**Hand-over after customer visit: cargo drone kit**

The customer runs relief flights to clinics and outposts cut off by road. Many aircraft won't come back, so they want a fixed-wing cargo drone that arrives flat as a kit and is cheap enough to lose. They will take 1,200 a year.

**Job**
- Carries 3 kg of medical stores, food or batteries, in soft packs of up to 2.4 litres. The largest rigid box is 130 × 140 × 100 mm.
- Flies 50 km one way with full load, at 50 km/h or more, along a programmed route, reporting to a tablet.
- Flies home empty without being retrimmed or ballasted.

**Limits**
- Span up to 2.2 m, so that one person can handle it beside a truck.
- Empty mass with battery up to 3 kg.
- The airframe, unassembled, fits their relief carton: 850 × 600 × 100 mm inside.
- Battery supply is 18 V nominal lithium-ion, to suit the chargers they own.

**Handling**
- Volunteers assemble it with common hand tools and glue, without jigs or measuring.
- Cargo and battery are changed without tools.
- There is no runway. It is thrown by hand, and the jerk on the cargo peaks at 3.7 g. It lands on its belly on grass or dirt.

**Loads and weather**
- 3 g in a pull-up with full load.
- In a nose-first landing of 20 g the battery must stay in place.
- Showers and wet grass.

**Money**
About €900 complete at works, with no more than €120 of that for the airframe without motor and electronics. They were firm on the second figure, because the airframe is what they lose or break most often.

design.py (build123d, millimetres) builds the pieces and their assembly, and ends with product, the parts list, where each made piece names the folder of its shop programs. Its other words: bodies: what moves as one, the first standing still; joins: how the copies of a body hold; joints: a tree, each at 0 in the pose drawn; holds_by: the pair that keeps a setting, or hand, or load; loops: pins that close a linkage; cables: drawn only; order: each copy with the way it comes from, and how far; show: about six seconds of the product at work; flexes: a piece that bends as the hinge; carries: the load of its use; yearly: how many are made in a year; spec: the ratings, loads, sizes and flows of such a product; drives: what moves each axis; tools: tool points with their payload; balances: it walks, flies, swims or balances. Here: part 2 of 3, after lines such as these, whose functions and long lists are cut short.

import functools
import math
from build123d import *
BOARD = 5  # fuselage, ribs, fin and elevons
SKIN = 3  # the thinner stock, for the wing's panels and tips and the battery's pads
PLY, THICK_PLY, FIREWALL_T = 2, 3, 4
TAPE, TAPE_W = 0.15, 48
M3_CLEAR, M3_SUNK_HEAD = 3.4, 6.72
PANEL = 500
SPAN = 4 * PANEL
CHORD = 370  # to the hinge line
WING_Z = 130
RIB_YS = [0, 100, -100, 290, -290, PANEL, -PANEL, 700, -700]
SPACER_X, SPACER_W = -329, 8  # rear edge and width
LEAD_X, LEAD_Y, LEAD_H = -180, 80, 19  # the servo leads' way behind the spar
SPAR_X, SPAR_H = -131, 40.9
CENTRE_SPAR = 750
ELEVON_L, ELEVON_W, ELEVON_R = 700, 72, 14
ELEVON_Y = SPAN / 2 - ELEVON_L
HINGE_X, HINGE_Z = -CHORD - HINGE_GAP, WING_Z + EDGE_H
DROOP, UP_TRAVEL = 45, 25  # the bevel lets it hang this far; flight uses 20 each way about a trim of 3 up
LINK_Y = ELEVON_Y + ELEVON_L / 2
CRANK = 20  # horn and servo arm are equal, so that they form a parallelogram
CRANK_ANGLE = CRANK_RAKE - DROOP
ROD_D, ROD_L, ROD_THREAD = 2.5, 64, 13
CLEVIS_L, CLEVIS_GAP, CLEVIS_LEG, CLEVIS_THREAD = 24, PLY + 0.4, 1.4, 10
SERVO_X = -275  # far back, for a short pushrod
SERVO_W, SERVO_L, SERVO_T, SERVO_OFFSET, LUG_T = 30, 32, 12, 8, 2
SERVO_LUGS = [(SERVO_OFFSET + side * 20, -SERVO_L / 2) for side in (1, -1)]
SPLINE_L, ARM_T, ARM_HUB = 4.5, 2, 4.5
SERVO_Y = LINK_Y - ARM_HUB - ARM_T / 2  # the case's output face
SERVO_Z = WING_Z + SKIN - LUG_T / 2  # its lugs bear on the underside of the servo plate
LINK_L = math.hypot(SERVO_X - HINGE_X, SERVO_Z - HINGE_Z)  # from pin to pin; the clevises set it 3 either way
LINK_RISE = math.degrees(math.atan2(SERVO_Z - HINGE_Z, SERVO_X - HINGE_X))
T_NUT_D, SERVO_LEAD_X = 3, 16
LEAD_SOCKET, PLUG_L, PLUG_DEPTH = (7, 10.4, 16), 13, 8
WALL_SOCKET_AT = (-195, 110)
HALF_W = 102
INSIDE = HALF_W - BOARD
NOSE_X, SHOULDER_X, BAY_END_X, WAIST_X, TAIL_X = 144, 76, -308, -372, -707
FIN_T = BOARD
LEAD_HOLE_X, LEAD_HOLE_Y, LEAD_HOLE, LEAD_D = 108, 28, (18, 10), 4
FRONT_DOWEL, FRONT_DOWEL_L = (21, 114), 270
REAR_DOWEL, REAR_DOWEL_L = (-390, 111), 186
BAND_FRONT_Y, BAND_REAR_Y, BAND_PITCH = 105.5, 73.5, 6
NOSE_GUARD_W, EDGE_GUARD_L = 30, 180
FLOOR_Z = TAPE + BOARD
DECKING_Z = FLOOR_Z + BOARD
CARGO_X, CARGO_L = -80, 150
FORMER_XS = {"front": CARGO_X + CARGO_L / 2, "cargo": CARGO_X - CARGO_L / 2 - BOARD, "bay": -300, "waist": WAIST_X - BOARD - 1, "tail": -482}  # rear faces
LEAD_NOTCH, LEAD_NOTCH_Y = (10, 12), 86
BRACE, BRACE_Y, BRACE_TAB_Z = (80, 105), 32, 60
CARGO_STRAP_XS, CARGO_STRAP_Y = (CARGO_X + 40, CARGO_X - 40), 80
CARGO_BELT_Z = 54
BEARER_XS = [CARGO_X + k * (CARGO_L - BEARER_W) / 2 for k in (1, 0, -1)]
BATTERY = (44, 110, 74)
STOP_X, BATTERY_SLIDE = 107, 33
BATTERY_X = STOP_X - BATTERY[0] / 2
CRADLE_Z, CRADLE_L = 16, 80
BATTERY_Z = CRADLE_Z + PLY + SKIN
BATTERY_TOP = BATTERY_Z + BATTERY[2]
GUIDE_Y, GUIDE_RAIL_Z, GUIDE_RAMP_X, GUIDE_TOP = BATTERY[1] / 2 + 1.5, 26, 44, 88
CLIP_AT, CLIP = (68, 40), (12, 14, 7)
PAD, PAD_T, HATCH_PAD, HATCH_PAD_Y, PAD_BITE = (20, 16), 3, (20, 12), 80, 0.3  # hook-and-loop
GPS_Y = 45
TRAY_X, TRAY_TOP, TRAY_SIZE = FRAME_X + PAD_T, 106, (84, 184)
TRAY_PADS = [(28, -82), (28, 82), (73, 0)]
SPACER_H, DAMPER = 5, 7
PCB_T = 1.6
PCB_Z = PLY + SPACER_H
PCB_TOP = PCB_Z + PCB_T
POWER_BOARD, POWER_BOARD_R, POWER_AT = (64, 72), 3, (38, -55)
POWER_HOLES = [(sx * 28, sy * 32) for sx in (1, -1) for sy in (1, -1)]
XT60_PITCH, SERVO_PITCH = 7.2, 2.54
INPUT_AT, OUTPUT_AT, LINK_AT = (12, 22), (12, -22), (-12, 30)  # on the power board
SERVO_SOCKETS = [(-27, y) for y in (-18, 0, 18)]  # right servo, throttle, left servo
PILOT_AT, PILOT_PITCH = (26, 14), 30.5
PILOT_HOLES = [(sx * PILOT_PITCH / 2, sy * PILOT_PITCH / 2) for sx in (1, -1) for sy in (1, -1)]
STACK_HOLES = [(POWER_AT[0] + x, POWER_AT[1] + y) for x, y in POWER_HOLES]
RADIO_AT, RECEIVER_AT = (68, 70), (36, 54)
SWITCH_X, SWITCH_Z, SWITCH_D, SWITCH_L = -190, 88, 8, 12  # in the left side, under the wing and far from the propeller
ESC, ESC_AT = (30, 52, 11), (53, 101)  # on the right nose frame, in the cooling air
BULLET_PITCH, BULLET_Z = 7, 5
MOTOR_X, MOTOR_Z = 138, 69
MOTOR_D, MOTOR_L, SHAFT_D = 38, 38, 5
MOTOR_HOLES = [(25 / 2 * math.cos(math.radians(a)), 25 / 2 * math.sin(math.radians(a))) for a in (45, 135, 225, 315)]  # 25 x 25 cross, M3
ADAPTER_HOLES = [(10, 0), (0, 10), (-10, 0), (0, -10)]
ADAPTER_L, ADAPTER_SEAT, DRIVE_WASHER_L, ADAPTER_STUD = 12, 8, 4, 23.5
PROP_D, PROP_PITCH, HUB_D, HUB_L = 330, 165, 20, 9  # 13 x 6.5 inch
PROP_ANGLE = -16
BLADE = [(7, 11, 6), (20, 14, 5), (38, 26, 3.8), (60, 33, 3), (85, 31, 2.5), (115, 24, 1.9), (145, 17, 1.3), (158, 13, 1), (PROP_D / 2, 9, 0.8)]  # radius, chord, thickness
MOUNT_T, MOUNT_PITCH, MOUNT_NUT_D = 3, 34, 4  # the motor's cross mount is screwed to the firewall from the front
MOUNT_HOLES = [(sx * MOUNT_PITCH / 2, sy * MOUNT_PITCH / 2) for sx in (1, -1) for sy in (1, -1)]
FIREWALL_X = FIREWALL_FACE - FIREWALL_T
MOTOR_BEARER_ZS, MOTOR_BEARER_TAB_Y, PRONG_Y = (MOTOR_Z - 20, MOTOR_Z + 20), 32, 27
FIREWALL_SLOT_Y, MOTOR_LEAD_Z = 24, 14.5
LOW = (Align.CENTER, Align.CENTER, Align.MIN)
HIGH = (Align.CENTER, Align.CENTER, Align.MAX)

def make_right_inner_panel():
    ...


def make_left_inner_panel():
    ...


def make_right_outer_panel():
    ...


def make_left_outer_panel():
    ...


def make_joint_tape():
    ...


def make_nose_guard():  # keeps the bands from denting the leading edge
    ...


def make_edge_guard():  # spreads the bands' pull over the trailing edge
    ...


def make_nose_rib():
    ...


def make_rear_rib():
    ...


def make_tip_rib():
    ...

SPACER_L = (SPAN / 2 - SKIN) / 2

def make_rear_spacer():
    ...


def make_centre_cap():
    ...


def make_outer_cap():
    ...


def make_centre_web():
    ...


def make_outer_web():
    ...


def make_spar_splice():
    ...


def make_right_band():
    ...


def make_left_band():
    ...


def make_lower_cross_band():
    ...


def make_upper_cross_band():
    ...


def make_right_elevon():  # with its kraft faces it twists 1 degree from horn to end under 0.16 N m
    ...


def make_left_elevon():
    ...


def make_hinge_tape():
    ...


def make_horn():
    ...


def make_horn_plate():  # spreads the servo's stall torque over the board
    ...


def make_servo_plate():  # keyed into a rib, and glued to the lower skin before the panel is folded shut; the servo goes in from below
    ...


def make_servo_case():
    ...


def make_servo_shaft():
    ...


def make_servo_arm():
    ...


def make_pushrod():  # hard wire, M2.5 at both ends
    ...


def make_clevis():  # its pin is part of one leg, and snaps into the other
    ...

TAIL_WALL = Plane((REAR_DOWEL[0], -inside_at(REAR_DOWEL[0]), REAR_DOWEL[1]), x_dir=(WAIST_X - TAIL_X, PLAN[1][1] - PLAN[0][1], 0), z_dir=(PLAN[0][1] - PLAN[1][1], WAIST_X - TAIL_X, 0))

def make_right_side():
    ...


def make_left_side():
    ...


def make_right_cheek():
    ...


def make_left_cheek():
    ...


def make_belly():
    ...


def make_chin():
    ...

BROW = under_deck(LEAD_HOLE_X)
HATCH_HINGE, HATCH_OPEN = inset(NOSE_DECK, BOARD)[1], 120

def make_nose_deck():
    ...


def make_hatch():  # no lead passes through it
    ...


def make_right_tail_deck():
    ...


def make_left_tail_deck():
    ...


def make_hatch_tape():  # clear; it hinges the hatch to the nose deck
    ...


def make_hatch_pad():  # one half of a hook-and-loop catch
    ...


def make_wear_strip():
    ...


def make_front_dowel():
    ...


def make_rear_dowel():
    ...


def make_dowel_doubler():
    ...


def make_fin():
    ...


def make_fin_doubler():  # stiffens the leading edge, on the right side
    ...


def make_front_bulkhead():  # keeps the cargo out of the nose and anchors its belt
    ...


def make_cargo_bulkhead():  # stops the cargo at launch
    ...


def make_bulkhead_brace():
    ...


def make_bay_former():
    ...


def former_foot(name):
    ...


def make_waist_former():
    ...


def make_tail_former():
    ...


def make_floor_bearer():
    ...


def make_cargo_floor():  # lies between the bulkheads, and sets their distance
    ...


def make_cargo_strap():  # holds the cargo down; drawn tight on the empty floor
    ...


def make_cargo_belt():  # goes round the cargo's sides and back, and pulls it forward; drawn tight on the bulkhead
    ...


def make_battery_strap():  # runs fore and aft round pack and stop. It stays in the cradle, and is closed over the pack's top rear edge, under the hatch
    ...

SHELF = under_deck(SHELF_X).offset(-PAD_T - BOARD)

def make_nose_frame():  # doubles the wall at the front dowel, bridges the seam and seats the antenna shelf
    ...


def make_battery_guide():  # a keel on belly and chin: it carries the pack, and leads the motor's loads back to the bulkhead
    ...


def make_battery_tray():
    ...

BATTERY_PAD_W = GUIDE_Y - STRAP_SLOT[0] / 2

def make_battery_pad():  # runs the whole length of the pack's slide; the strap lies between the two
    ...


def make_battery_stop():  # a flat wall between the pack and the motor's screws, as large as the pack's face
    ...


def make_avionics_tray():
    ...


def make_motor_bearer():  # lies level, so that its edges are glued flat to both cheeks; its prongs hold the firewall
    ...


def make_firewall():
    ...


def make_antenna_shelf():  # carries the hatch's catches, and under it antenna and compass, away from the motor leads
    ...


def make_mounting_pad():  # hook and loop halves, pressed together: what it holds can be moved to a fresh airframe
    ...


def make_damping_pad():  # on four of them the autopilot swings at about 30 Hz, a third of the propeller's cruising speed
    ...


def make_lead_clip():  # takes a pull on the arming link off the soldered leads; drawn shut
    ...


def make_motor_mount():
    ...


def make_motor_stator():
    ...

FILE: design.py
def make_motor_rotor():
    r = MOTOR_D / 2
    with BuildPart() as rotor:
        with BuildSketch(Plane.XZ):
            Polygon((0, -3), (4, -3), (4, -0.2), (SHAFT_D / 2, -0.2), (SHAFT_D / 2, MOTOR_L - 5), (r - 1.2, MOTOR_L - 5), (r - 1.2, 6.5), (r, 6.5), (r, MOTOR_L - 4), (r - 3, MOTOR_L), (4, MOTOR_L), (4, MOTOR_L + 2), (0, MOTOR_L + 2), align=None)
        revolve(axis=Axis.Z)
        with BuildSketch(Plane.XY.offset(9)), PolarLocations(r - 2, 14):  # magnets
            Rectangle(2, 6)
        extrude(amount=21)
        with Locations((0, 0, MOTOR_L)):
            with Locations(ADAPTER_HOLES):
                Cylinder(2.5 / 2, 5, align=HIGH, mode=Mode.SUBTRACT)
            with PolarLocations(10.5, 4, 45):
                Cylinder(2.5, 5, align=HIGH, mode=Mode.SUBTRACT)
    return rotor.part


def make_prop_adapter():
    with BuildPart() as adapter:
        Cylinder(16, ADAPTER_L, align=LOW)
        chamfer(adapter.edges().filter_by(GeomType.CIRCLE).sort_by(Axis.Z)[-1], 2.5)
        Cylinder(6 / 2, ADAPTER_L + ADAPTER_STUD, align=LOW)
        chamfer(adapter.edges().filter_by(GeomType.CIRCLE).sort_by(Axis.Z)[-1], 0.7)
        Cylinder(8.05 / 2, 2.5, align=LOW, mode=Mode.SUBTRACT)
        with Locations((0, 0, ADAPTER_L)):
            with Locations(ADAPTER_HOLES):
                CounterBoreHole(2.7 / 2, 5 / 2, ADAPTER_L - ADAPTER_SEAT)
            with PolarLocations(10.5, 4, 45):
                Hole(2.5)
    return adapter.part


def make_drive_washer():  # its knurled faces are drawn plain
    with BuildPart() as washer:
        Cone(6, 7.5, DRIVE_WASHER_L, align=LOW)
        Hole(6.1 / 2)
    return washer.part


def make_propeller():
    with BuildPart() as propeller:
        for radius, chord, thick in BLADE:
            pitch = min(math.degrees(math.atan(PROP_PITCH / (math.tau * radius))), 34 if radius > HUB_D / 2 else 10)
            with BuildSketch(Plane.YZ.offset(radius)), Locations(Location((0, HUB_L / 2), pitch)):
                Ellipse(chord / 2, thick / 2)
        blade = loft()
        add(blade.rotate(Axis.Z, 180))
        Cylinder(HUB_D / 2, HUB_L, align=LOW)
        Hole(6.1 / 2)
    return propeller.part


# ================================================================ electrics
XT60_BODY = (15.6, 8)


def xt60_outline(shrink=0.0):
    """The keyed section of an XT60 plug."""
    with BuildSketch() as outline:
        Rectangle(XT60_BODY[0] - 2 * shrink, XT60_BODY[1] - 2 * shrink)
        chamfer(outline.vertices().group_by(Axis.X)[0], 2.5 - shrink / 2)
    return outline.sketch


def make_xt60_socket():
    with BuildPart() as socket:
        extrude(xt60_outline(), 8)
        extrude(xt60_outline(0.9), 15)
        with Locations((0, 0, 15)), GridLocations(XT60_PITCH, 0, 2, 1):
            Hole(3.5 / 2, 7)
    return socket.part


def make_xt60_plug():
    with BuildPart() as plug:
        extrude(xt60_outline(), 16)
        extrude(xt60_outline(0.85), 7.2, mode=Mode.SUBTRACT)
        with Locations((0, 0, 1)), GridLocations(XT60_PITCH, 0, 2, 1):
            Cylinder(3.5 / 2, 7, align=LOW)
    return plug.part


def make_servo_socket():
    with BuildPart() as socket:
        Box(5.8, 3 * SERVO_PITCH, 3.2, align=LOW)
        with Locations((2.5, 0)):
            Box(0.8, 2 * SERVO_PITCH, 11, align=LOW)  # the key wall
        with GridLocations(0, SERVO_PITCH, 1, 3):
            Box(0.64, 0.64, 10, align=LOW)
    return socket.part


def make_servo_plug():
    with BuildPart() as plug:
        Box(4.2, 3 * SERVO_PITCH + 0.4, PLUG_L, align=LOW)
        with GridLocations(0, SERVO_PITCH, 1, 3):
            Box(0.6, 0.6, PLUG_DEPTH, align=LOW, mode=Mode.SUBTRACT)
    return plug.part


def make_lead_socket():
    with BuildPart() as socket:
        Box(*LEAD_SOCKET, align=LOW)
        with Locations((0, 0, LEAD_SOCKET[2] - PLUG_DEPTH)):
            Box(4.3, 3 * SERVO_PITCH + 0.5, PLUG_DEPTH, align=LOW, mode=Mode.SUBTRACT)
            with GridLocations(0, SERVO_PITCH, 1, 3):
                Box(0.64, 0.64, 6, align=LOW)
    return socket.part


def make_link_socket():
    with BuildPart() as socket:
        Box(15.8, 4.2, 4.2, align=LOW)
        with Locations((0, 0, 1)):
            Box(13.8, 2.8, 4, align=LOW, mode=Mode.SUBTRACT)
    return socket.part


def make_link_plug():
    with BuildPart() as plug:
        Box(13.84, 2.84, 6, align=LOW)
        with Locations((0, 1.9, 3.4)):
            Box(5, 1, 2.6, align=LOW)  # latch
    return plug.part


def make_bullet_plug():
    with BuildPart() as plug:
        Cylinder(3.5 / 2, 6, align=HIGH)
        Cylinder(2.6, 8, align=LOW)
    return plug.part


def make_power_board():
    with BuildPart() as board:
        with BuildSketch():
            RectangleRounded(*POWER_BOARD, POWER_BOARD_R)
            with Locations(POWER_HOLES):
                Circle(3.2 / 2, mode=Mode.SUBTRACT)
            for at, drill in ((INPUT_AT, 3), (OUTPUT_AT, 4.5)):
                with Locations(at), GridLocations(XT60_PITCH, 0, 2, 1):
                    Circle(drill / 2, mode=Mode.SUBTRACT)
            with Locations(SERVO_SOCKETS), GridLocations(0, SERVO_PITCH, 1, 3):
                Circle(1.19 / 2, mode=Mode.SUBTRACT)
        extrude(amount=PCB_T)
    return board.part


PILOT_PORTS = {"link": (0, -16), "radio": (0, 16), "switch": (-16, 5), "gps": (-16, -5), "receiver": (16, 0)}


def make_autopilot():  # its plugs are drawn in one with their sockets
    with BuildPart() as pilot:
        with BuildSketch():
            RectangleRounded(39, 39, 4)
            with Locations(PILOT_HOLES):
                Circle(3.2 / 2, mode=Mode.SUBTRACT)
        extrude(amount=PCB_T)
        with Locations((0, 0, PCB_T)):
            Box(12, 12, 1.4, align=LOW)  # processor
            with Locations((-9.5, 6), (9.5, 0)):
                Box(3, 3, 1, align=LOW)  # gyros and barometer
            for x, y in PILOT_PORTS.values():
                with Locations((x, y)):
                    Box(*((4.2, 8) if x else (15.8, 4.2)), 4.2, align=LOW)
    return pilot.part


def make_battery():
    with BuildPart() as pack:
        Box(*BATTERY, align=LOW)
        fillet(pack.edges().filter_by(Axis.Z), 4)
    return pack.part


def make_speed_controller():
    length, width, height = ESC
    with BuildPart() as esc:
        Box(*ESC, align=LOW)
        fillet(esc.edges().filter_by(Axis.Z), 2)
        with Locations((0, 0, height)), GridLocations(0, 4, 1, 9):
            Box(length, 2, 2.5, align=HIGH, mode=Mode.SUBTRACT)  # heat sink
        with Locations(Plane.YZ.offset(length / 2)), Locations((0, BULLET_Z)), GridLocations(BULLET_PITCH, 0, 3, 1):
            Hole(3.5 / 2, 7)
    return esc.part


def make_satellite_receiver():
    with BuildPart() as gps:
        Box(21, 21, 4, align=LOW)
        fillet(gps.edges().filter_by(Axis.Z), 2)
        Box(18, 18, 8, align=LOW)  # patch antenna
    return gps.part


def make_telemetry_radio():
    with BuildPart() as radio:
        Box(22, 36, 9, align=LOW)
        fillet(radio.edges().filter_by(Axis.Z), 2)
        with Locations(Plane.YZ), Locations((12, 4.5)):
            Cylinder(2.5, 62, align=HIGH)  # aerial
    return radio.part


def make_control_receiver():
    with BuildPart() as receiver:
        Box(12, 18, 4, align=LOW)
        with Locations((0, 6)):
            Cylinder(1.5, 9, align=LOW)  # aerial
    return receiver.part


def make_safety_switch():
    with BuildPart() as switch:
        Cylinder(5, 1, align=LOW)
        Cylinder(2.5, 2.5, align=LOW)
        Cylinder(SWITCH_D / 2, SWITCH_L, align=HIGH)
        chamfer(switch.edges().filter_by(GeomType.CIRCLE).sort_by(Axis.Z)[0], 0.5)
    return switch.part


# ================================================================ standard parts
def cap_screw(d, length, head, key):
    with BuildPart() as screw:
        Cylinder(head / 2, d, align=LOW)
        Cylinder(d / 2, length, align=HIGH)
        with BuildSketch(Plane.XY.offset(d)):
            RegularPolygon(key / 2, 6, major_radius=False)
        extrude(amount=-0.55 * d, mode=Mode.SUBTRACT)
    return screw.part


def pan_screw(d, length, head, height):
    with BuildPart() as screw:
        Cylinder(head / 2, height, align=LOW)
        fillet(screw.edges().sort_by(Axis.Z)[-1], height / 2)
        Cylinder(d / 2, length, align=HIGH)
        with Locations((0, 0, height)), PolarLocations(0, 2, 0, 180):
            Box(d, d / 5, height / 2, align=HIGH, mode=Mode.SUBTRACT)
    return screw.part


def nut(d, flats, height):
    with BuildPart() as part:
        with BuildSketch():
            RegularPolygon(flats / 2, 6, major_radius=False)
            Circle(d / 2, mode=Mode.SUBTRACT)
        extrude(amount=height)
    return part.part


def locking_nut(d, flats, height, overall):
    with BuildPart() as part:
        add(nut(d, flats, height))
        Cylinder(0.47 * flats, overall, align=LOW)
        Hole(d / 2)
    return part.part


def sleeve(bore, outside, height):
    with BuildPart() as part:
        Cylinder(outside / 2, height, align=LOW)
        Hole(bore / 2)
    return part.part


def make_motor_screw():
    with BuildPart() as screw:
        Cone(3 / 2, M3_SUNK_HEAD / 2, (M3_SUNK_HEAD - 3) / 2, align=HIGH)
        Cylinder(3 / 2, 8, align=HIGH)
        with BuildSketch():
            RegularPolygon(2 / 2, 6, major_radius=False)
        extrude(amount=-1.1, mode=Mode.SUBTRACT)
    return screw.part


def make_mount_screw():
    return pan_screw(3, 10, 5.6, 2.4)


def make_wave_washer():
    return sleeve(3.2, 7, 0.5)


def make_adapter_screw():
    return cap_screw(2.5, 12, 4.5, 2)


def make_prop_washer():
    return sleeve(6.4, 12, 1.6)


def make_prop_nut():
    return locking_nut(6, 10, 5.2, 7)


def make_servo_screw():
    return pan_screw(2, 6, 4, 1.6)


def t_nut(d, barrel, length, flange, thickness):
    """Its three prongs, which bite into the wood, are left off"""
    with BuildPart() as part:
        Cylinder(flange / 2, thickness, align=LOW)
        Cylinder((barrel + 0.08) / 2, length, align=HIGH)
        Hole(d / 2)
    return part.part


def make_t_nut():
    return t_nut(2, T_NUT_D, 2.6, 8, 0.6)


def make_mount_nut():
    return t_nut(3, MOUNT_NUT_D, 3.6, 10, 0.8)


def make_arm_screw():
    return pan_screw(2.5, 6, 5, 2.1)


def make_board_screw():
    return pan_screw(3, 14, 5.6, 2.4)


def make_board_spacer():
    return sleeve(3.2, 6, SPACER_H)


def make_lock_nut():
    return nut(ROD_D, 5, 2)


def make_board_nut():
    return locking_nut(3, 5.5, 2.4, 4)


# ================================================================ places
SIDES = (-1, 1)  # right, left
WING = Pos(0, 0, WING_Z)
SPAR = Pos(SPAR_X, 0, WING_Z + SKIN)
MOTOR = Location(Plane.YZ.offset(MOTOR_X)) * Pos(0, MOTOR_Z)
ROTOR = MOTOR * Rot(0, 0, PROP_ANGLE)
HUB_Z = MOTOR_L + ADAPTER_L + DRIVE_WASHER_L
EYE_X, EYE_Z = -CRANK * math.sin(math.radians(CRANK_ANGLE)), -CRANK * math.cos(math.radians(CRANK_ANGLE))  # of horn and arm, from their axes
ARMING_H, ARMING_HALF = 28, 12
ARMING = BROW.location * Location(Plane((0, ARMING_HALF, ARMING_H), x_dir=(1, 0, 0), z_dir=(0, -1, 0)))
TRAY = Plane((TRAY_X, 0, TRAY_TOP), x_dir=(0, 0, -1), z_dir=(1, 0, 0))
CONTROLLER = Plane((ESC_AT[0], PLY + PAD_T - INSIDE, ESC_AT[1]), x_dir=(1, 0, 0), z_dir=(0, 1, 0))
BULLETS = [tuple(CONTROLLER.from_local_coords((ESC[0] / 2, -k * BULLET_PITCH, BULLET_Z))) for k in (-1, 0, 1)]
GPS = SHELF.location * Pos(0, GPS_Y, -8)


def upright(y, thickness):
    """Stands a flat piece fore and aft, with its middle at y."""
    return Pos(0, y + thickness / 2) * Rot(90, 0, 0)


def across(x, z):
    """Stands a flat piece across the fuselage, with its rear face at x."""
    return Location(Plane.YZ.offset(x)) * Pos(0, z)


def spanwise(side, y):
    return SPAR * Pos(0, y) * Rot(0, 0, side * 90)


def handed(side):
    return Rot(0 if side > 0 else 180, 0, 0)


def elevon_at(y):
    return Pos(HINGE_X, y, HINGE_Z) * Rot(0, -DROOP, 0)


def on_plate(side, x, y, up=0.0):
    """A point over the servo plate's underside."""
    return (SERVO_X + x, side * (SERVO_Y + y), WING_Z + SKIN + up)


def servo_at(side):
    return Pos(SERVO_X, side * SERVO_Y, SERVO_Z) * handed(side)


def arm_at(side):
    return Location(Plane((SERVO_X, side * SERVO_Y, SERVO_Z), x_dir=(EYE_X, 0, EYE_Z), z_dir=(0, side, 0)))


def rod_at(side):
    return Pos(HINGE_X + EYE_X, side * LINK_Y, HINGE_Z + EYE_Z) * Rot(0, -LINK_RISE, 0) * Pos(LINK_L / 2, 0) * handed(side)


CLEVISES = [rod_at(side) * Rot(0, turn, 0) * Pos(-LINK_L / 2, 0) for side in SIDES for turn in (0, 180)]  # at the horn, at the arm
WALL_SOCKETS = {side: Plane((WALL_SOCKET_AT[0], side * (INSIDE - LEAD_SOCKET[0] / 2), WALL_SOCKET_AT[1]), x_dir=(0, 1, 0), z_dir=(-1, 0, 0)) for side in SIDES}
LEAD_SOCKETS = [plane.location for plane in WALL_SOCKETS.values()]
PLUG_SEAT = LEAD_SOCKET[2] - PLUG_DEPTH


def on_tray(at, up=0.0):
    return TRAY.location * Pos(*at, up)


def on_board(at, up=0.0):
    return on_tray(POWER_AT, PCB_TOP + up) * Pos(*at)


def wall_at(side):
    mirror_y = lambda v: (v.X, -side * v.Y, v.Z)
    return Location(Plane(mirror_y(TAIL_WALL.origin), x_dir=mirror_y(TAIL_WALL.x_dir), z_dir=mirror_y(TAIL_WALL.z_dir)))


if __name__ == "__main__":
    assembly = Compound(children=[
        Location() * make_belly(),  # Belly-1
        Location() * make_chin(),  # Chin-1
        Location() * make_right_side(),  # Right side-1
        Location() * make_left_side(),  # Left side-1
        Location() * make_right_cheek(),  # Right cheek-1
        Location() * make_left_cheek(),  # Left cheek-1
        Location() * make_nose_deck(),  # Nose deck-1
        Location() * make_hatch(),  # Hatch-1
        Pos(HATCH_HINGE[0], 0, HATCH_HINGE[1]) * make_hatch_tape(),  # Hatch tape-1
        *[SHELF.location * Pos(0, s * HATCH_PAD_Y, BOARD + z) * make_hatch_pad() for z in (0, (PAD_T - PAD_BITE) / 2) for s in SIDES],  # Hatch pad
        Location() * make_right_tail_deck(),  # Right tail deck-1
        Location() * make_left_tail_deck(),  # Left tail deck-1
        *[Pos((SHOULDER_X + BAY_END_X) / 2, s * (INSIDE - TAPE_W / 2)) * make_wear_strip() for s in SIDES],  # Wear strip
        across(FORMER_XS["front"], FLOOR_Z) * make_front_bulkhead(),  # Front bulkhead-1
        across(FORMER_XS["cargo"], FLOOR_Z) * make_cargo_bulkhead(),  # Cargo bulkhead-1
        *[Pos(FORMER_XS["cargo"], 0, FLOOR_Z) * upright(s * BRACE_Y, BOARD) * make_bulkhead_brace() for s in SIDES],  # Bulkhead brace
        across(FORMER_XS["bay"], FLOOR_Z) * make_bay_former(),  # Bay former-1
        across(FORMER_XS["waist"], former_foot("waist")) * make_waist_former(),  # Waist former-1
        across(FORMER_XS["tail"], former_foot("tail")) * make_tail_former(),  # Tail former-1
        *[Pos(x, 0, FLOOR_Z) * make_floor_bearer() for x in BEARER_XS],  # Floor bearer
        Pos(0, 0, DECKING_Z) * make_cargo_floor(),  # Cargo floor-1
        *[Pos(x, 0, DECKING_Z) * make_cargo_strap() for x in CARGO_STRAP_XS],  # Cargo strap
        Pos(FORMER_XS["front"], 0, CARGO_BELT_Z) * Rot(0, 90, 0) * make_cargo_belt(),  # Cargo belt-1
        SHELF.location * make_antenna_shelf(),  # Antenna shelf-1
        *[upright(s * (INSIDE - PLY / 2), PLY) * make_nose_frame() for s in SIDES],  # Nose frame
        *[upright(s * (GUIDE_Y + PLY / 2), PLY) * make_battery_guide() for s in SIDES],  # Battery guide
        Pos(0, 0, CRADLE_Z) * make_battery_tray(),  # Battery tray-1
        across(STOP_X, 0) * make_battery_stop(),  # Battery stop-1
        *[Pos(0, 0, z - THICK_PLY / 2) * make_motor_bearer() for z in MOTOR_BEARER_ZS],  # Motor bearer
        across(FIREWALL_X, MOTOR_Z) * make_firewall(),  # Firewall-1
        *[wall_at(s) * make_dowel_doubler() for s in SIDES],  # Dowel doubler
        Pos(FRONT_DOWEL[0], 0, FRONT_DOWEL[1]) * Rot(90, 0, 0) * make_front_dowel(),  # Front dowel-1
        Pos(REAR_DOWEL[0], 0, REAR_DOWEL[1]) * Rot(90, 0, 0) * make_rear_dowel(),  # Rear dowel-1
        upright(0, FIN_T) * make_fin(),  # Fin-1
        upright(-(FIN_T + BOARD) / 2, BOARD) * make_fin_doubler(),  # Fin doubler-1

        WING * make_right_inner_panel(),  # Right inner panel-1
        WING * make_left_inner_panel(),  # Left inner panel-1
        WING * Pos(0, -PANEL) * make_right_outer_panel(),  # Right outer panel-1
        WING * Pos(0, PANEL) * make_left_outer_panel(),  # Left outer panel-1
        *[WING * Pos(0, y) * make_joint_tape() for y in (-PANEL, 0, PANEL)],  # Joint tape
        *[WING * Pos(0, s * (HALF_W + 0.6 + NOSE_GUARD_W / 2)) * make_nose_guard() for s in SIDES],  # Nose guard
        Pos(-CHORD, 0, HINGE_Z) * make_edge_guard(),  # Edge guard-1
        spanwise(1, -CENTRE_SPAR / 2) * Pos(0, 0, SPAR_H / 2) * upright(0, PLY) * make_centre_web(),  # Centre web-1
        *[spanwise(1, -CENTRE_SPAR / 2) * Pos(0, 0, z) * make_centre_cap() for z in (0, SPAR_H - THICK_PLY)],  # Centre cap
        *[spanwise(s, s * CENTRE_SPAR / 2) * Pos(0, 0, SPAR_H / 2) * upright(0, PLY) * make_outer_web() for s in SIDES],  # Outer web
        *[spanwise(s, s * CENTRE_SPAR / 2) * Pos(0, 0, z) * make_outer_cap() for s in SIDES for z in (0, SPAR_H - THICK_PLY)],  # Outer cap
        *[spanwise(1, s * CENTRE_SPAR / 2) * Pos(0, 0, SPAR_H / 2) * upright(f * PLY, PLY) * make_spar_splice() for s in SIDES for f in (-1, 1)],  # Spar splice
        *[WING * upright(y, BOARD) * make_nose_rib() for y in RIB_YS],  # Nose rib
        *[WING * upright(y, BOARD) * make_rear_rib() for y in RIB_YS],  # Rear rib
        *[WING * upright(s * (SPAN - SKIN) / 2, SKIN) * make_tip_rib() for s in SIDES],  # Tip rib
        *[WING * Pos(SPACER_X, k * SPACER_L, SKIN) * make_rear_spacer() for k in (-1.5, -0.5, 0.5, 1.5)],  # Rear spacer
        *[Pos(0, -k * BAND_PITCH) * make_right_band() for k in (0, 1)],  # Right band
        *[Pos(0, k * BAND_PITCH) * make_left_band() for k in (0, 1)],  # Left band
        Location() * make_lower_cross_band(),  # Lower cross band-1
        Location() * make_upper_cross_band(),  # Upper cross band-1

        elevon_at(-ELEVON_Y) * make_right_elevon(),  # Right elevon-1
        elevon_at(ELEVON_Y) * make_left_elevon(),  # Left elevon-1
        *[Pos(HINGE_X, s * (ELEVON_Y + ELEVON_L / 2), HINGE_Z) * make_hinge_tape() for s in SIDES],  # Hinge tape
        *[elevon_at(s * LINK_Y) * upright(0, PLY) * make_horn() for s in SIDES],  # Horn
        *[elevon_at(s * LINK_Y) * Pos(0, 0, -BOARD - PLY) * make_horn_plate() for s in SIDES],  # Horn plate
        *[Pos(on_plate(s, 0, 0, THICK_PLY / 2)) * handed(s) * Pos(0, 0, -THICK_PLY / 2) * make_servo_plate() for s in SIDES],  # Servo plate
        *[Pos(on_plate(s, x, y, THICK_PLY)) * make_t_nut() for s in SIDES for x, y in SERVO_LUGS],  # T-nut
        *[servo_at(s) * make_servo_case() for s in SIDES],  # Servo case
        *[Pos(on_plate(s, x, y, -LUG_T)) * Rot(180, 0, 0) * make_servo_screw() for s in SIDES for x, y in SERVO_LUGS],  # Servo screw
        *[arm_at(s) * make_servo_shaft() for s in SIDES],  # Servo shaft
        *[arm_at(s) * make_servo_arm() for s in SIDES],  # Servo arm
        *[arm_at(s) * Pos(0, 0, ARM_HUB + ARM_T) * make_arm_screw() for s in SIDES],  # Arm screw
        *[rod_at(s) * make_pushrod() for s in SIDES],  # Pushrod
        *[place * make_clevis() for place in CLEVISES],  # Clevis
        *[place * Pos(CLEVIS_L, 0) * Rot(0, 90, 0) * make_lock_nut() for place in CLEVISES],  # Lock nut

        *[MOTOR * Pos(x, y, FIREWALL_X - MOTOR_X) * Rot(180, 0, 0) * make_mount_nut() for x, y in MOUNT_HOLES],  # Mount nut
        MOTOR * Pos(0, 0, -MOUNT_T) * make_motor_mount(),  # Motor mount-1
        *[MOTOR * Pos(x, y) * make_wave_washer() for x, y in MOUNT_HOLES],  # Wave washer
        *[MOTOR * Pos(x, y, 0.5) * make_mount_screw() for x, y in MOUNT_HOLES],  # Mount screw
        MOTOR * make_motor_stator(),  # Motor stator-1
        *[MOTOR * Pos(x, y, -MOUNT_T) * Rot(180, 0, 0) * make_motor_screw() for x, y in MOTOR_HOLES],  # Motor screw
        ROTOR * make_motor_rotor(),  # Motor rotor-1
        ROTOR * Pos(0, 0, MOTOR_L) * make_prop_adapter(),  # Prop adapter-1
        *[ROTOR * Pos(x, y, MOTOR_L + ADAPTER_SEAT) * make_adapter_screw() for x, y in ADAPTER_HOLES],  # Adapter screw
        ROTOR * Pos(0, 0, HUB_Z - DRIVE_WASHER_L) * make_drive_washer(),  # Drive washer-1
        ROTOR * Pos(0, 0, HUB_Z) * make_propeller(),  # Propeller-1
        ROTOR * Pos(0, 0, HUB_Z + HUB_L) * make_prop_washer(),  # Prop washer-1
        ROTOR * Pos(0, 0, HUB_Z + HUB_L + 1.6) * make_prop_nut(),  # Prop nut-1

        *[Pos(STOP_X - CRADLE_L / 2, s * (GUIDE_Y - BATTERY_PAD_W / 2), CRADLE_Z + PLY) * make_battery_pad() for s in SIDES],  # Battery pad
        Pos(BATTERY_X, 0, BATTERY_Z) * make_battery(),  # Battery-1
        Pos(BATTERY_X + THICK_PLY / 2, 0, BATTERY_Z) * Rot(0, 0, 90) * make_battery_strap(),  # Battery strap-1
        Pos(CLIP_AT[0], -GUIDE_Y - PLY, CLIP_AT[1]) * Rot(90, 0, 0) * make_lead_clip(),  # Lead clip-1
        TRAY.location * make_avionics_tray(),  # Avionics tray-1
        *[place * Pos(0, 0, -PAD_T) * make_mounting_pad() for place in (*map(on_tray, TRAY_PADS), *(CONTROLLER.location * Pos(0, s * ESC[1] / 4) for s in SIDES))],  # Mounting pad
        on_tray(POWER_AT, PCB_Z) * make_power_board(),  # Power board-1
        *[on_tray(at, PLY) * make_board_spacer() for at in STACK_HOLES],  # Board spacer
        *[on_tray(at) * Rot(180, 0, 0) * make_board_screw() for at in STACK_HOLES],  # Board screw
        *[on_tray(at, PCB_TOP) * make_board_nut() for at in STACK_HOLES],  # Board nut
        *[on_tray(PILOT_AT, PLY) * Pos(*at) * make_damping_pad() for at in PILOT_HOLES],  # Damping pad
        on_tray(PILOT_AT, PCB_Z) * make_autopilot(),  # Autopilot-1
        CONTROLLER.location * make_speed_controller(),  # Speed controller-1
        *[Pos(at) * Rot(0, 90, 0) * make_bullet_plug() for at in BULLETS],  # Bullet plug
        on_tray(RADIO_AT, PLY) * make_telemetry_radio(),  # Telemetry radio-1
        on_tray(RECEIVER_AT, PLY) * make_control_receiver(),  # Control receiver-1
        Pos(SWITCH_X, HALF_W, SWITCH_Z) * Rot(-90, 0, 0) * make_safety_switch(),  # Safety switch-1
        GPS * make_satellite_receiver(),  # Satellite receiver-1

        *[place * make_xt60_socket() for place in (on_board(OUTPUT_AT), ARMING)],  # XT60 socket
        *[place * Pos(0, 0, 8) * make_xt60_plug() for place in (on_board(OUTPUT_AT), ARMING)],  # XT60 plug
        *[on_board(at) * make_servo_socket() for at in SERVO_SOCKETS],  # Servo socket
        *[place * make_lead_socket() for place in LEAD_SOCKETS],  # Lead socket
        *[place * make_servo_plug() for place in (*(on_board(at, 3.2) for at in SERVO_SOCKETS), *(socket * Pos(0, 0, PLUG_SEAT) for socket in LEAD_SOCKETS))],  # Servo plug
        on_board(LINK_AT) * make_link_socket(),  # Link socket-1
        on_board(LINK_AT, 1) * make_link_plug(),  # Link plug-1
    ])


# ================================================================ wiring
UP, DOWN, FORE, AFT, LEFT, RIGHT = (0, 0, 1), (0, 0, -1), (1, 0, 0), (-1, 0, 0), (0, 1, 0), (0, -1, 0)
RED, BLACK, ORANGE = "#8c1c1c plastic", "black rubber", "#d9772a plastic"
POLES = ((1, RED), (-1, BLACK))
CORE_D = 1.2
SERVO_CORES, SERIAL_CORES = (BLACK, RED, ORANGE), (RED, ORANGE, ORANGE, BLACK)
ELEVON_CORES = {side: SERVO_CORES[::side] for side in SIDES}  # the two leads run mirrored, but headers and servos are alike: black meets ground at both
LINK_CORES = (ORANGE, ORANGE, ORANGE, BLACK, RED, RED, ORANGE, ORANGE, BLACK, BLACK)  # pins 1 to 10: left, throttle, right, ground, 5 V twice, current, voltage, ground twice


def cable(d, finish, *points):
    return {"d": d, "finish": finish, "through": [["airframe", list(at), list(way)] for at, way in points]}


def ribbon(finishes, *points):
    """Cores side by side. Each point has its place, its direction and the way in which the cores are spread."""
    def core(shift):
        return [([round(v, 2) for v in Vector(at) + Vector(spread).normalized() * shift], way) for at, way, spread in points]
    return [cable(CORE_D, finish, *core((k - (len(finishes) - 1) / 2) * (CORE_D + 0.05))) for k, finish in enumerate(finishes)]


def point(place):
    return tuple(round(v, 2) for v in place.position)


def pilot_port(name):
    return point(on_tray(PILOT_AT, PCB_TOP + 4.2) * Pos(*PILOT_PORTS[name]))


def header(k):
    return point(on_board(SERVO_SOCKETS[k], 3.2 + PLUG_L))


def on_brow(x, y, z):
    return point(BROW.location * Pos(x, y, z))


def through_deck(pole, side):
    """From the hole in the nose deck up to the arming link."""
    out = tuple(round(v, 3) for v in BROW.z_dir)
    return [*((on_brow(pole * LEAD_D / 2, side * LEAD_HOLE_Y, z), out) for z in (1, BOARD + 6)), (on_brow(pole * XT60_PITCH / 2, side * ARMING_HALF, ARMING_H), (0, -side, 0))]


def battery_lead(pole, finish):
    """The pack's own. It leaves the top behind the nose deck's edge, so it stands free while the pack slides home."""
    x = SHOULDER_X - 7 + pole * XT60_PITCH / 2
    return cable(LEAD_D, finish, ((x, LEAD_HOLE_Y, BATTERY_TOP), UP), ((84, LEAD_HOLE_Y, BATTERY_TOP + 14 - pole * 2.2), (1, 0, 0.1)), *through_deck(pole, 1))


def supply_lead(pole, finish):
    x, y, z = point(on_board((INPUT_AT[0] + pole * XT60_PITCH / 2, INPUT_AT[1])))
    lane, rise = -GUIDE_Y - PLY - CLIP[2] / 2, 89 + pole * 2.1
    return cable(LEAD_D, finish, ((x, y, z), FORE), ((x + 14, (y + lane) / 2, z), RIGHT), ((x + 28, lane, z - 2), (1, 0, -0.3)),
                 *(((CLIP_AT[0] + end * CLIP[0] / 2, lane, CLIP_AT[1] - pole * LEAD_D / 2), FORE) for end in (-1, 1)),
                 ((rise, lane, 56), UP), ((rise, lane, 90), UP), ((rise + 5, -47, 106 - pole), (0.6, 1, 0.2)), *through_deck(pole, -1))


def controller_lead(pole, finish):
    start = point(on_board((OUTPUT_AT[0] + pole * XT60_PITCH / 2, OUTPUT_AT[1]), 24))
    return cable(LEAD_D, finish, (start, FORE), (point(CONTROLLER.location * Pos(4 + pole * 3, ESC[1] / 2, 6)), UP))


def motor_lead(k):
    """Along the right cheek, over the battery stop and down to the firewall."""
    x, y, z = BULLETS[k + 1]
    high, spread, low = 104.5 + k * 3.2, k * 3.2, MOTOR_Z + MOTOR_LEAD_Z
    return cable(3, BLACK, ((x + 8, y, z), FORE), ((92, -75, (z + high) / 2), (1, 1.2, 0.1)), ((112, -50, high), (1, 1.2, 0)), ((121, spread - 14, high), LEFT),
                 ((123, spread, low + 8), (0.3, 0.1, -1)), ((FIREWALL_X + 2, spread, low), FORE), ((MOTOR_X, spread, low), FORE))


def plug_back(socket):
    return tuple(socket.from_local_coords((0, 0, PLUG_SEAT + PLUG_L)))


def past_cargo(side, z):
    """Through the notches of both bulkheads, and taped flat to the wall between them."""
    front, rear, spread = FORMER_XS["front"], FORMER_XS["cargo"], (0, -side, 0)
    return [((front, side * LEAD_NOTCH_Y, z), AFT, spread), *(((x, side * (INSIDE - 1), z), AFT, UP) for x in (front - 22, rear + 26)), ((rear + 2, side * LEAD_NOTCH_Y, z), AFT, spread)]


def fuselage_lead(side):
    """From the power board, under the dowel and past the cargo bay, to the socket on the wall."""
    x, y, z = header(side + 1)
    spread = (0, -side, 0)
    crossing = [((4, y + 20, 112), LEFT, UP), ((4, 50, 112), LEFT, UP), ((4, 76, 125), LEFT, AFT)] if side > 0 else [((6, y - 9, 117), (-0.6, -0.3, 1), spread)]
    return ribbon(ELEVON_CORES[side], ((x, y, z), FORE, spread), ((x + 4.3, y, z + 5), UP, spread), ((x - 1, y, z + 10), AFT, spread), *crossing, *past_cargo(side, 125), (tuple(WALL_SOCKETS[side].origin), AFT, UP))


def servo_lead(side):
    """The servo's own, laid through the ribs before the panel is folded shut. Its loop lets the wing lift far enough to be unplugged."""
    out, along = (0, side, 0), (side, 0, 0)
    return ribbon(ELEVON_CORES[side], (plug_back(WALL_SOCKETS[side]), AFT, UP), ((LEAD_X - 85, side * 91, 102), AFT, LEFT), ((LEAD_X - 96, side * 88, 112), UP, LEFT), ((LEAD_X - 85, side * 85, 122), FORE, LEFT),
                  ((LEAD_X - 10, side * LEAD_Y, 122), FORE, LEFT), ((LEAD_X, side * LEAD_Y, WING_Z + SKIN), UP, LEFT), ((LEAD_X, side * (LEAD_Y + 14), WING_Z + LEAD_H), out, along),
                  ((LEAD_X, side * (PANEL + 20), WING_Z + LEAD_H), out, along), ((LEAD_X - 40, side * (PANEL + 60), WING_Z + 14), (-1, side, -0.1), (side, 1, 0)),
                  (on_plate(side, SERVO_LEAD_X, -SERVO_L - 16, 6), out, along), (on_plate(side, SERVO_LEAD_X, -SERVO_L, 4), out, along))


def avionics_leads():
    pilot_y, radio, receiver = PILOT_AT[1], point(on_tray(RADIO_AT, PLY + 9) * Pos(0, -10)), point(on_tray(RECEIVER_AT, PLY + 4) * Pos(0, -4))
    x, y, z = header(1)
    switch, gps = pilot_port("switch"), pilot_port("gps")
    return [
        *ribbon((ORANGE, BLACK), ((x, y, z), FORE, LEFT), ((x + 4.3, y, z - 5), DOWN, LEFT), ((x + 2, y - 10, z - 13), RIGHT, DOWN), ((x + 2, -79, z - 13), RIGHT, DOWN), (point(CONTROLLER.location * Pos(-ESC[0] / 2, 16, 5)), FORE, DOWN)),
        *ribbon(LINK_CORES, (point(on_board(LINK_AT, 7)), FORE, DOWN), ((24, pilot_y - 27.5, pilot_port("link")[2]), LEFT, DOWN), (pilot_port("link"), AFT, DOWN)),
        *ribbon(SERIAL_CORES, (pilot_port("radio"), FORE, UP), ((24, 46, 60), (0, 1, -1.4), (0, 1.4, 1)), (radio, AFT, LEFT)),
        *ribbon(SERIAL_CORES, (pilot_port("receiver"), FORE, LEFT), ((19, pilot_y + 10, 58), LEFT, UP), ((14, 44, 66), (-0.4, 1, 0.5), UP), (receiver, AFT, UP)),
        *ribbon(SERVO_CORES, (switch, FORE, RIGHT), ((17, switch[1], 101), UP, RIGHT), ((9, switch[1] + 14, 110), LEFT, UP), ((8, 60, 110), LEFT, UP), ((5, 77, 120), LEFT, AFT), *past_cargo(1, 120),
                ((SWITCH_X + 12, 76, 104), (-0.4, 0, -1), RIGHT), ((SWITCH_X, 82, SWITCH_Z), LEFT, DOWN), ((SWITCH_X, HALF_W - SWITCH_L, SWITCH_Z), LEFT, DOWN)),
        *ribbon((RED, *[ORANGE] * 4, BLACK), (gps, FORE, RIGHT), ((17, gps[1], 101), UP, RIGHT), ((12, gps[1], 116), UP, RIGHT), ((13, gps[1] + 12, 132), LEFT, UP), (point(GPS * Pos(0, -10.5, 2)), LEFT, FORE))]


def copies(piece, count, first=1):
    return [f"{piece}-{k}" for k in range(first, first + count)]


def pair(piece, k):
    """The k-th two copies of a piece; the right side's come first."""
    return copies(piece, 2, 2 * k - 1)


def glued(piece, *others):
    return [[piece, other, "glue"] for other in others]


def put(names, way=None, travel=40, **more):
    return {"put": [names] if isinstance(names, str) else names, **({"from": list(way), "travel": travel} if way else {}), **more}


def made(material, finish, *names):
    return {name: {"folder": name.lower().replace(" ", "_"), "material": material, "finish": finish} for name in names}


def bought(name, material, finish, grams, **more):
    return {"bought": name, "material": material, "finish": finish, "grams": grams, **more}


def tapped(d, pitch, start, end):
    return {"male": False, "d": d, "pitch": pitch, "from": list(start), "to": list(end)}


KRAFT, TAPED, LATEX = "#c8965a plastic", "#dcb684 plastic", "#f0dcae plastic"
MOTOR_NAME = "brushless outrunner motor 3838, 600 rpm/V, 18 V 40 A, on two ball bearings"
SERVO_NAME = "wing servo 5 V 1.2 A, 0.5 N m, steel gears 300:1, ball bearing, potentiometer, IP54"
BAND_NAME = "rubber band 180 x 8 x 2"  # one part in four courses, two of them doubled; each pulls about 40 N, and the six hold 1.5 times what lifts the wing's front edge at 3 g
HANDS = (("right", "Right", 1, -1), ("left", "Left", 2, 1))
PANELS = ["Right inner panel-1", "Left inner panel-1", "Right outer panel-1", "Left outer panel-1"]
BANDS = ["Right band-1", "Left band-1", "Lower cross band-1", "Upper cross band-1", "Right band-2", "Left band-2"]
WALLS = ["Right side-1", "Left side-1"]
CHEEKS = ["Right cheek-1", "Left cheek-1"]
FORMERS = ["Cargo bulkhead-1", "Bay former-1", "Waist former-1", "Tail former-1"]
BRACES, GUIDES = copies("Bulkhead brace", 2), copies("Battery guide", 2)
RIBS = len(RIB_YS)
ALONG_ROD = [(end * (SERVO_X - HINGE_X), 0, end * (SERVO_Z - HINGE_Z)) for end in (-1, 1)]


def panels_at(y):
    return [name for name, middle in zip(PANELS, (-0.5, 0.5, -1.5, 1.5)) if abs(y - middle * PANEL) <= PANEL / 2]


def web_at(y):
    return "Centre web-1" if abs(y) < CENTRE_SPAR / 2 else f"Outer web-{1 + (y > 0)}"


product = {
    "name": "Flat-packed foam-board cargo drone",
    "yearly": 1200,
    "pieces": {
        **made("foam", KRAFT, "Belly", "Chin", "Right side", "Left side", "Right cheek", "Left cheek", "Nose deck", "Hatch", "Right tail deck", "Left tail deck", "Fin", "Fin doubler",
               "Cargo bulkhead", "Bulkhead brace", "Bay former", "Waist former", "Tail former", "Floor bearer", "Cargo floor", "Antenna shelf", "Battery pad",
               "Right inner panel", "Left inner panel", "Right outer panel", "Left outer panel", "Nose rib", "Rear rib", "Tip rib", "Rear spacer", "Right elevon", "Left elevon"),
        **made("plywood", "maple", "Centre web", "Outer web", "Centre cap", "Outer cap", "Spar splice", "Horn", "Horn plate", "Servo plate", "Edge guard",
               "Front bulkhead", "Nose frame", "Battery guide", "Battery tray", "Battery stop", "Avionics tray", "Motor bearer", "Firewall", "Dowel doubler"),
        **made("beech", "maple", "Front dowel", "Rear dowel"),
        **made("PET", TAPED, "Nose guard"),
        **made("stainless spring steel 301", "stainless steel", "Pushrod"),
        **made("FR4", "green", "Power board"),
        "Joint tape": bought("polyester tape 48 mm", "PET", TAPED, 3, flexible=True),
        "Hatch tape": bought("polyester tape 48 mm", "PET", KRAFT, 0.7, flexible=True),
        "Hinge tape": bought("fibre hinge tape 24 mm", "PET", TAPED, 2, flexible=True),
        "Wear strip": bought("fibre tape 48 mm", "PET", TAPED, 2.5, flexible=True),
        **{name[:-2]: bought(BAND_NAME, "rubber NR", LATEX, 5.5) for name in BANDS},
        "Cargo strap": bought("hook-and-loop strap 20 x 700", "fabric", "black fabric", 6),
        "Cargo belt": bought("hook-and-loop strap 20 x 700", "fabric", "black fabric", 6),
        "Battery strap": bought("hook-and-loop strap 20 x 400", "fabric", "black fabric", 4, flexible=True),
        "Hatch pad": bought("self-adhesive hook-and-loop tape 20 x 12", "fabric", "black fabric", 0.1),
        "Mounting pad": bought("self-adhesive hook-and-loop pair 20 x 16", "fabric", "black fabric", 0.3),
        "Damping pad": bought("self-adhesive damping gel pad 7 x 7 x 5, 30 kPa", "rubber", "#5a9e8c plastic", 0.25),
        "Lead clip": bought("self-adhesive cable clip for two 4 mm leads", "PA6", "white plastic", 0.8),
        "Motor mount": bought("cross mount for outrunner motors, M3 on 25 and 48", "aluminium", "aluminium", 7),
        "Motor stator": bought(MOTOR_NAME, "aluminium", "black paint", 82, threads=[tapped(3, 0.5, (x, y, 0), (x, y, 5.5)) for x, y in MOTOR_HOLES]),
        "Motor rotor": bought(MOTOR_NAME, "aluminium", "#5c2450 paint", 50, threads=[tapped(2.5, 0.45, (x, y, MOTOR_L), (x, y, MOTOR_L - 5)) for x, y in ADAPTER_HOLES]),
        "Prop adapter": bought("bolt-on propeller adapter M6", "aluminium", "#241c2a paint", 22, threads=[{**tapped(6, 1, (0, 0, ADAPTER_L + ADAPTER_STUD), (0, 0, ADAPTER_L + 8)), "male": True}]),
        "Drive washer": bought("knurled propeller drive washer 6 mm", "aluminium", "aluminium", 2),
        "Propeller": bought("propeller 13 x 6.5 inch", "PA6-GF30", "#b4b6b8 plastic", 26),
        "Prop washer": {"bought": "ISO7089 M6"},
        "Prop nut": {"bought": "ISO7040 M6"},
        "Adapter screw": {"bought": "ISO4762 M2.5x12"},
        "Motor screw": {"bought": "ISO10642 M3x8"},
        "Mount screw": {"bought": "ISO7045 M3x10"},
        "Mount nut": bought("pronged T-nut M3", "steel", "zinc steel", 0.6, threads=[tapped(3, 0.5, (0, 0, -3.6), (0, 0, 0.8))]),
        "Wave washer": {"bought": "DIN137 M3"},
        "Servo case": bought(SERVO_NAME, "aluminium", "black paint", 24),
        "Servo shaft": bought(SERVO_NAME, "steel", "steel", 2, threads=[tapped(2.5, 0.45, (0, 0, SPLINE_L), (0, 0, SPLINE_L - 6))]),
        "Servo arm": bought("servo arm 25T, 20 mm", "PA6-GF30", "black plastic", 0.7),
        "Arm screw": {"bought": "ISO7045 M2.5x6"},
        "Servo screw": {"bought": "ISO7045 M2x6"},
        "T-nut": bought("pronged T-nut M2", "steel", "zinc steel", 0.3, threads=[tapped(2, 0.4, (0, 0, -2.6), (0, 0, 0.6))]),
        "Clevis": bought("snap clevis M2.5 with 2 mm pin", "PA6", "white plastic", 0.7, flexible=True, threads=[tapped(ROD_D, 0.45, (CLEVIS_L, 0, 0), (CLEVIS_L - CLEVIS_THREAD, 0, 0))]),
        "Lock nut": {"bought": "ISO4032 M2.5"},
        "Battery": bought("lithium-ion battery pack 5S2P 21700, 18 V 10 Ah 50 A, with 100 A fuse, thermistor and a protection board that cuts only the charging current", "PVC", "#2b58a8 plastic", 730),
        "Speed controller": bought("sensorless speed controller 18 V 50 A with current limit, low-voltage cut-back and propeller brake", "aluminium", "black paint", 38),
        "Autopilot": bought("autopilot board 5 V 1.5 W with gyros, accelerometers and barometer", "FR4", "black plastic", 10),
        "Satellite receiver": bought("satellite receiver with compass 5 V 0.3 W", "ABS", "#c9b79a plastic", 8),
        "Telemetry radio": bought("telemetry radio 5 V 0.5 W", "ABS", "dark grey plastic", 12),
        "Control receiver": bought("radio control receiver 5 V 0.2 W", "ABS", "black plastic", 2),
        "Safety switch": bought("safety push switch 8 mm with lamp, 3.3 V", "ABS", "black plastic", 2),
        "XT60 socket": bought("XT60 socket 60 A", "PA6", "#f0b428 plastic", 3.5),
        "XT60 plug": bought("XT60 plug 60 A", "PA6", "#f0b428 plastic", 3.5),
        "Bullet plug": bought("bullet plug 3.5 mm 50 A", "brass", "brass", 1),
        "Servo socket": bought("keyed header, 3 pins at 2.54 mm", "PA6", "white plastic", 0.4),
        "Servo plug": bought("keyed plug, 3 contacts at 2.54 mm", "PA6", "black plastic", 0.5),
        "Lead socket": bought("in-line socket, 3 pins at 2.54 mm", "PA6", "black plastic", 0.9),
        "Link socket": bought("JST GH socket, 10 pins", "PA6", "white plastic", 0.3),
        "Link plug": bought("JST GH plug, 10 contacts", "PA6", "white plastic", 0.3),
        "Board spacer": bought("spacer 3.2 x 6 x 5", "PA6", "white plastic", 0.1),
        "Board screw": {"bought": "ISO7045 M3x14"},
        "Board nut": {"bought": "ISO10511 M3"},
    },
    "bodies": {
        "airframe": ["Belly-1"],
        "propeller": ["Motor rotor-1", "Prop adapter-1", *copies("Adapter screw", 4), "Drive washer-1", "Propeller-1", "Prop washer-1", "Prop nut-1"],
        **{f"{hand} elevon": [f"{name} elevon-1", f"Horn-{k}", f"Horn plate-{k}"] for hand, name, k, _ in HANDS},
        **{f"{hand} arm": [f"Servo shaft-{k}", f"Servo arm-{k}", f"Arm screw-{k}"] for hand, _, k, _ in HANDS},
        **{f"{hand} rod": [f"Pushrod-{k}", *(copy for piece in ("Lock nut", "Clevis") for copy in pair(piece, k))] for hand, _, k, _ in HANDS},
        "hatch": ["Hatch-1", *pair("Hatch pad", 2)],
    },
    "joins": [
        *glued("Belly-1", "Chin-1", *WALLS, *copies("Wear strip", 2), *FORMERS, "Front bulkhead-1", *BRACES, *copies("Floor bearer", 3), *copies("Nose frame", 2), *GUIDES, "Fin-1"),
        *glued("Chin-1", *CHEEKS, *GUIDES),
        *[j for cheek in CHEEKS for j in glued(cheek, *copies("Motor bearer", 2), "Nose deck-1")],
        *glued("Cargo floor-1", *copies("Floor bearer", 3), *WALLS, "Front bulkhead-1", "Cargo bulkhead-1"),
        *glued("Cargo bulkhead-1", *BRACES),
        *[j for k, wall in enumerate(WALLS) for j in glued(wall, CHEEKS[k], *FORMERS, "Front bulkhead-1", f"Lead socket-{k + 1}", f"Dowel doubler-{k + 1}", f"Nose frame-{k + 1}", wall.replace("side", "tail deck"))],
        *[j for k in (1, 2) for j in glued(f"Nose frame-{k}", CHEEKS[k - 1], "Front bulkhead-1", "Front dowel-1", "Antenna shelf-1")],
        *[j for guide in GUIDES for j in glued(guide, "Front bulkhead-1", "Battery tray-1", "Battery stop-1")],
        *glued("Battery tray-1", *copies("Battery pad", 2), "Battery stop-1"),
        *[j for bearer in copies("Motor bearer", 2) for j in glued(bearer, "Firewall-1", "Battery stop-1")],
        *[[name, "Firewall-1", "press"] for name in copies("Mount nut", 4)],
        *glued("Rear dowel-1", *copies("Dowel doubler", 2)),
        *glued("Fin-1", "Fin doubler-1", "Waist former-1", "Tail former-1", "Right tail deck-1", "Left tail deck-1"),
        *glued("Hatch tape-1", "Nose deck-1", "Hatch-1"),
        *glued("Antenna shelf-1", *pair("Hatch pad", 1)),
        *glued("Hatch-1", *pair("Hatch pad", 2)),
        *[[name, f"Servo plate-{k}", "press"] for k in (1, 2) for name in pair("T-nut", k)],
        *glued("Centre web-1", *copies("Centre cap", 2), *copies("Spar splice", 4)),
        *[j for k in (1, 2) for splice in pair("Spar splice", k) for j in glued(splice, *copies("Centre cap", 2), *pair("Outer cap", k))],
        *[j for k in (1, 2) for j in glued(f"Outer web-{k}", *pair("Outer cap", k), *pair("Spar splice", k), f"Tip rib-{k}")],
        *[j for k, y in enumerate(RIB_YS) for kind in ("Nose", "Rear") for j in glued(f"{kind} rib-{k + 1}", web_at(y), *panels_at(y))],
        *[j for k in (1, 2) for j in glued(PANELS[k - 1], *copies("Centre cap", 2), f"Rear spacer-{k + 1}", "Joint tape-2", f"Joint tape-{2 * k - 1}", f"Nose guard-{k}", "Edge guard-1")],
        *[j for k in (1, 2) for j in glued(PANELS[k + 1], *pair("Outer cap", k), f"Rear spacer-{3 * k - 2}", f"Joint tape-{2 * k - 1}", f"Tip rib-{k}", f"Servo plate-{k}", f"Hinge tape-{k}")],
        *[j for _, name, k, _ in HANDS for j in glued(f"{name} elevon-1", f"Horn-{k}", f"Horn plate-{k}", f"Hinge tape-{k}")],
        *[j for k in (1, 2) for j in (*glued(f"Horn-{k}", f"Horn plate-{k}"), *glued(f"Servo plate-{k}", f"Rear rib-{RIBS + 1 - k}"))],
        *[[name, other, "tie"] for name in BANDS for other in ("Front dowel-1", "Rear dowel-1")],
        *[[name, panel, "tie"] for name, panel in zip(BANDS, PANELS[:2] + PANELS[1::-1] + PANELS[:2])],
        *[[name, "Cargo floor-1", "tie"] for name in copies("Cargo strap", 2)],
        ["Cargo belt-1", "Front bulkhead-1", "tie"],
        ["Battery strap-1", "Battery-1", "tie"],
        ["Battery strap-1", "Battery stop-1", "tie"],
        *glued("Battery guide-1", "Lead clip-1"),
        *[j for pad in copies("Mounting pad", 3) for j in glued(pad, "Front bulkhead-1", "Avionics tray-1")],
        *[j for pad in copies("Mounting pad", 2, 4) for j in glued(pad, "Nose frame-1", "Speed controller-1")],
        *[j for pad in copies("Damping pad", 4) for j in glued(pad, "Avionics tray-1", "Autopilot-1")],
        *glued("Avionics tray-1", "Telemetry radio-1", "Control receiver-1", *copies("Board screw", len(STACK_HOLES))),
        *glued("Left side-1", "Safety switch-1"),
        *glued("Antenna shelf-1", "Satellite receiver-1"),
        *[[name, "Power board-1", "solder"] for name in ("XT60 socket-1", "Link socket-1", *copies("Servo socket", 3))],
        *[[f"{kind} plug-{k}", f"{kind} socket-{k}", "press"] for kind, count in (("XT60", 2), ("Servo", 3), ("Link", 1)) for k in range(1, count + 1)],
        *[[plug, socket, "press"] for plug, socket in zip(copies("Servo plug", 2, 4), copies("Lead socket", 2))],
        *[[name, "Speed controller-1", "press"] for name in copies("Bullet plug", 3)],
    ],
    "joints": [
        {"name": "propeller", "type": "hinge", "on": "airframe", "moves": "propeller", "at": [MOTOR_X, 0, MOTOR_Z], "axis": FORE},
        *[joint for hand, _, k, side in HANDS for joint in (
            {"name": f"{hand} elevon", "type": "hinge", "on": "airframe", "moves": f"{hand} elevon", "at": [HINGE_X, side * LINK_Y, HINGE_Z], "axis": LEFT, "range": [0, DROOP + UP_TRAVEL], "flexes": f"Hinge tape-{k}"},
            {"name": f"{hand} servo", "type": "hinge", "on": "airframe", "moves": f"{hand} arm", "at": [SERVO_X, side * SERVO_Y, SERVO_Z], "axis": LEFT},
            {"name": f"{hand} rod", "type": "hinge", "on": f"{hand} arm", "moves": f"{hand} rod", "at": [SERVO_X + EYE_X, side * LINK_Y, SERVO_Z + EYE_Z], "axis": LEFT})],
        {"name": "hatch", "type": "hinge", "on": "airframe", "moves": "hatch", "at": [HATCH_HINGE[0], 0, HATCH_HINGE[1]], "axis": LEFT, "range": [0, HATCH_OPEN], "flexes": "Hatch tape-1", "holds_by": ["Hatch pad-1", "Hatch pad-3"]},
    ],
    "loops": [{"between": [f"{hand} rod", f"{hand} elevon"], "at": [HINGE_X + EYE_X, side * LINK_Y, HINGE_Z + EYE_Z], "axis": LEFT} for hand, _, _, side in HANDS],
    # The propeller's figures are those of a standing run: 8,500 rpm at 18 V, 0.6 N m on a full pack. Each servo turns its elevon one to one.
    "drives": [
        {"joint": "propeller", "by": ["Motor stator-1", "Motor rotor-1"], "rated": 0.4, "peak": 0.6, "speed": 8500 * 6},
        *[{"joint": f"{hand} elevon", "by": [f"Servo case-{k}", f"Servo shaft-{k}"], "rated": 0.3, "peak": 0.5, "speed": 460} for hand, _, k, _ in HANDS],
    ],
    "tools": [{"on": "Cargo floor-1", "at": [CARGO_X, 0, 60], "payload_kg": 3}],
    "carries": [{"on": ["Cargo floor-1"], "newtons": 30}],
    "balances": True,  # it flies
    # Battery supply rail, 18 V (21 full), 40 A peak: pack with its fuse, 12 AWG pair, XT60 arming link on the nose deck, power board (shunt), XT60, 50 A speed controller, three bullet leads, motor.
    # 40 A flows only at launch; climb takes about 20 A and cruise 9. Nothing in the pack switches the discharge: overload, heat and a low pack make the controller shed the motor, while the 5 V rails stay up for the glide.
    # Pulling the arming link is the stop: it cuts motor and servos. The safety switch, on an autopilot input, locks the outputs, and the controller stops when its pulses fail; lock them before reaching for the link.
    # Servo supply, 5 V, 3 A, from its own converter: a three-core lead to each servo (1.2 A stalled), which carries its pulse signal too, with a plug under the wing.
    # Avionics supply, 5 V, 1 A, from a second converter behind the same 3 A fuse: the ten-core link cable to the autopilot, which also takes the current and voltage readings and sends back three pulse signals.
    # The autopilot feeds and reads the satellite receiver with its compass, the telemetry radio and the control receiver, each by its own cable. The throttle signal reaches the controller from the middle header.
    "cables": [
        *[lead(pole, finish) for lead in (battery_lead, supply_lead, controller_lead) for pole, finish in POLES],
        *[motor_lead(k) for k in (-1, 0, 1)],
        *[core for side in SIDES for core in (*fuselage_lead(side), *servo_lead(side))],
        *avionics_leads(),
    ],
    "order": [
        {"group": "belly", "steps": [put("Belly-1"), put(copies("Wear strip", 2), DOWN)]},
        put("@belly"),
        put("Chin-1", UP),
        {"group": "rear wall", "steps": [put("Cargo bulkhead-1"), put(BRACES, AFT)]},
        put("@rear wall", UP),
        put(["Bay former-1", *copies("Floor bearer", 3)], UP),
        put("Cargo floor-1", UP, 140),
        put(copies("Cargo strap", 2), in_place="threaded"),
        {"group": "fin", "steps": [put("Fin-1"), put("Fin doubler-1", RIGHT), put(["Waist former-1", "Tail former-1"], DOWN, 70)]},
        put("@fin", UP),
        {"group": "firewall", "steps": [put("Firewall-1"), put(copies("Mount nut", 4), AFT)]},
        {"group": "cradle", "steps": [
            put("Battery tray-1"),
            put("Battery guide-1", RIGHT),
            put("Battery guide-2", LEFT),
            put("Lead clip-1", RIGHT),
            put("Battery stop-1", FORE),
            put(copies("Battery pad", 2), UP, 80),
            put(copies("Motor bearer", 2), FORE),
            put("@firewall", FORE),
            put("Front bulkhead-1", AFT),
            put(["Cargo belt-1", "Battery strap-1"], in_place="threaded")]},
        put("@cradle", UP, 140),
        put(copies("Nose frame", 2), UP, 140),
        *[step for hand, name, k, side in HANDS for step in (
            {"group": f"{hand} wall", "steps": [put(f"{name} side-1"), put([f"Dowel doubler-{k}", f"Lead socket-{k}"], (0, -side, 0))]},
            put(f"@{hand} wall", (0, side, 0), 120),
            put(f"{name} cheek-1", (0, side, 0), 120))],
        put("Safety switch-1", LEFT),
        put(["Front dowel-1", "Rear dowel-1"], RIGHT, FRONT_DOWEL_L),
        {"group": "shelf", "steps": [put("Antenna shelf-1"), put(pair("Hatch pad", 1), SHELF.z_dir), put("Satellite receiver-1", -SHELF.z_dir)]},
        put("@shelf", SHELF.z_dir),
        put("Nose deck-1", UP),
        put("Right tail deck-1", RIGHT, 80),
        put("Left tail deck-1", LEFT, 80),
        {"group": "motor", "steps": [
            put(["Motor stator-1", "Motor rotor-1"]),
            put("Motor mount-1", AFT),
            put(copies("Motor screw", 4), AFT),
            put("Prop adapter-1", FORE),
            put(copies("Adapter screw", 4), FORE)]},
        put("@motor", FORE),
        put(copies("Wave washer", 4), FORE, 60),
        put(copies("Mount screw", 4), FORE, 60),
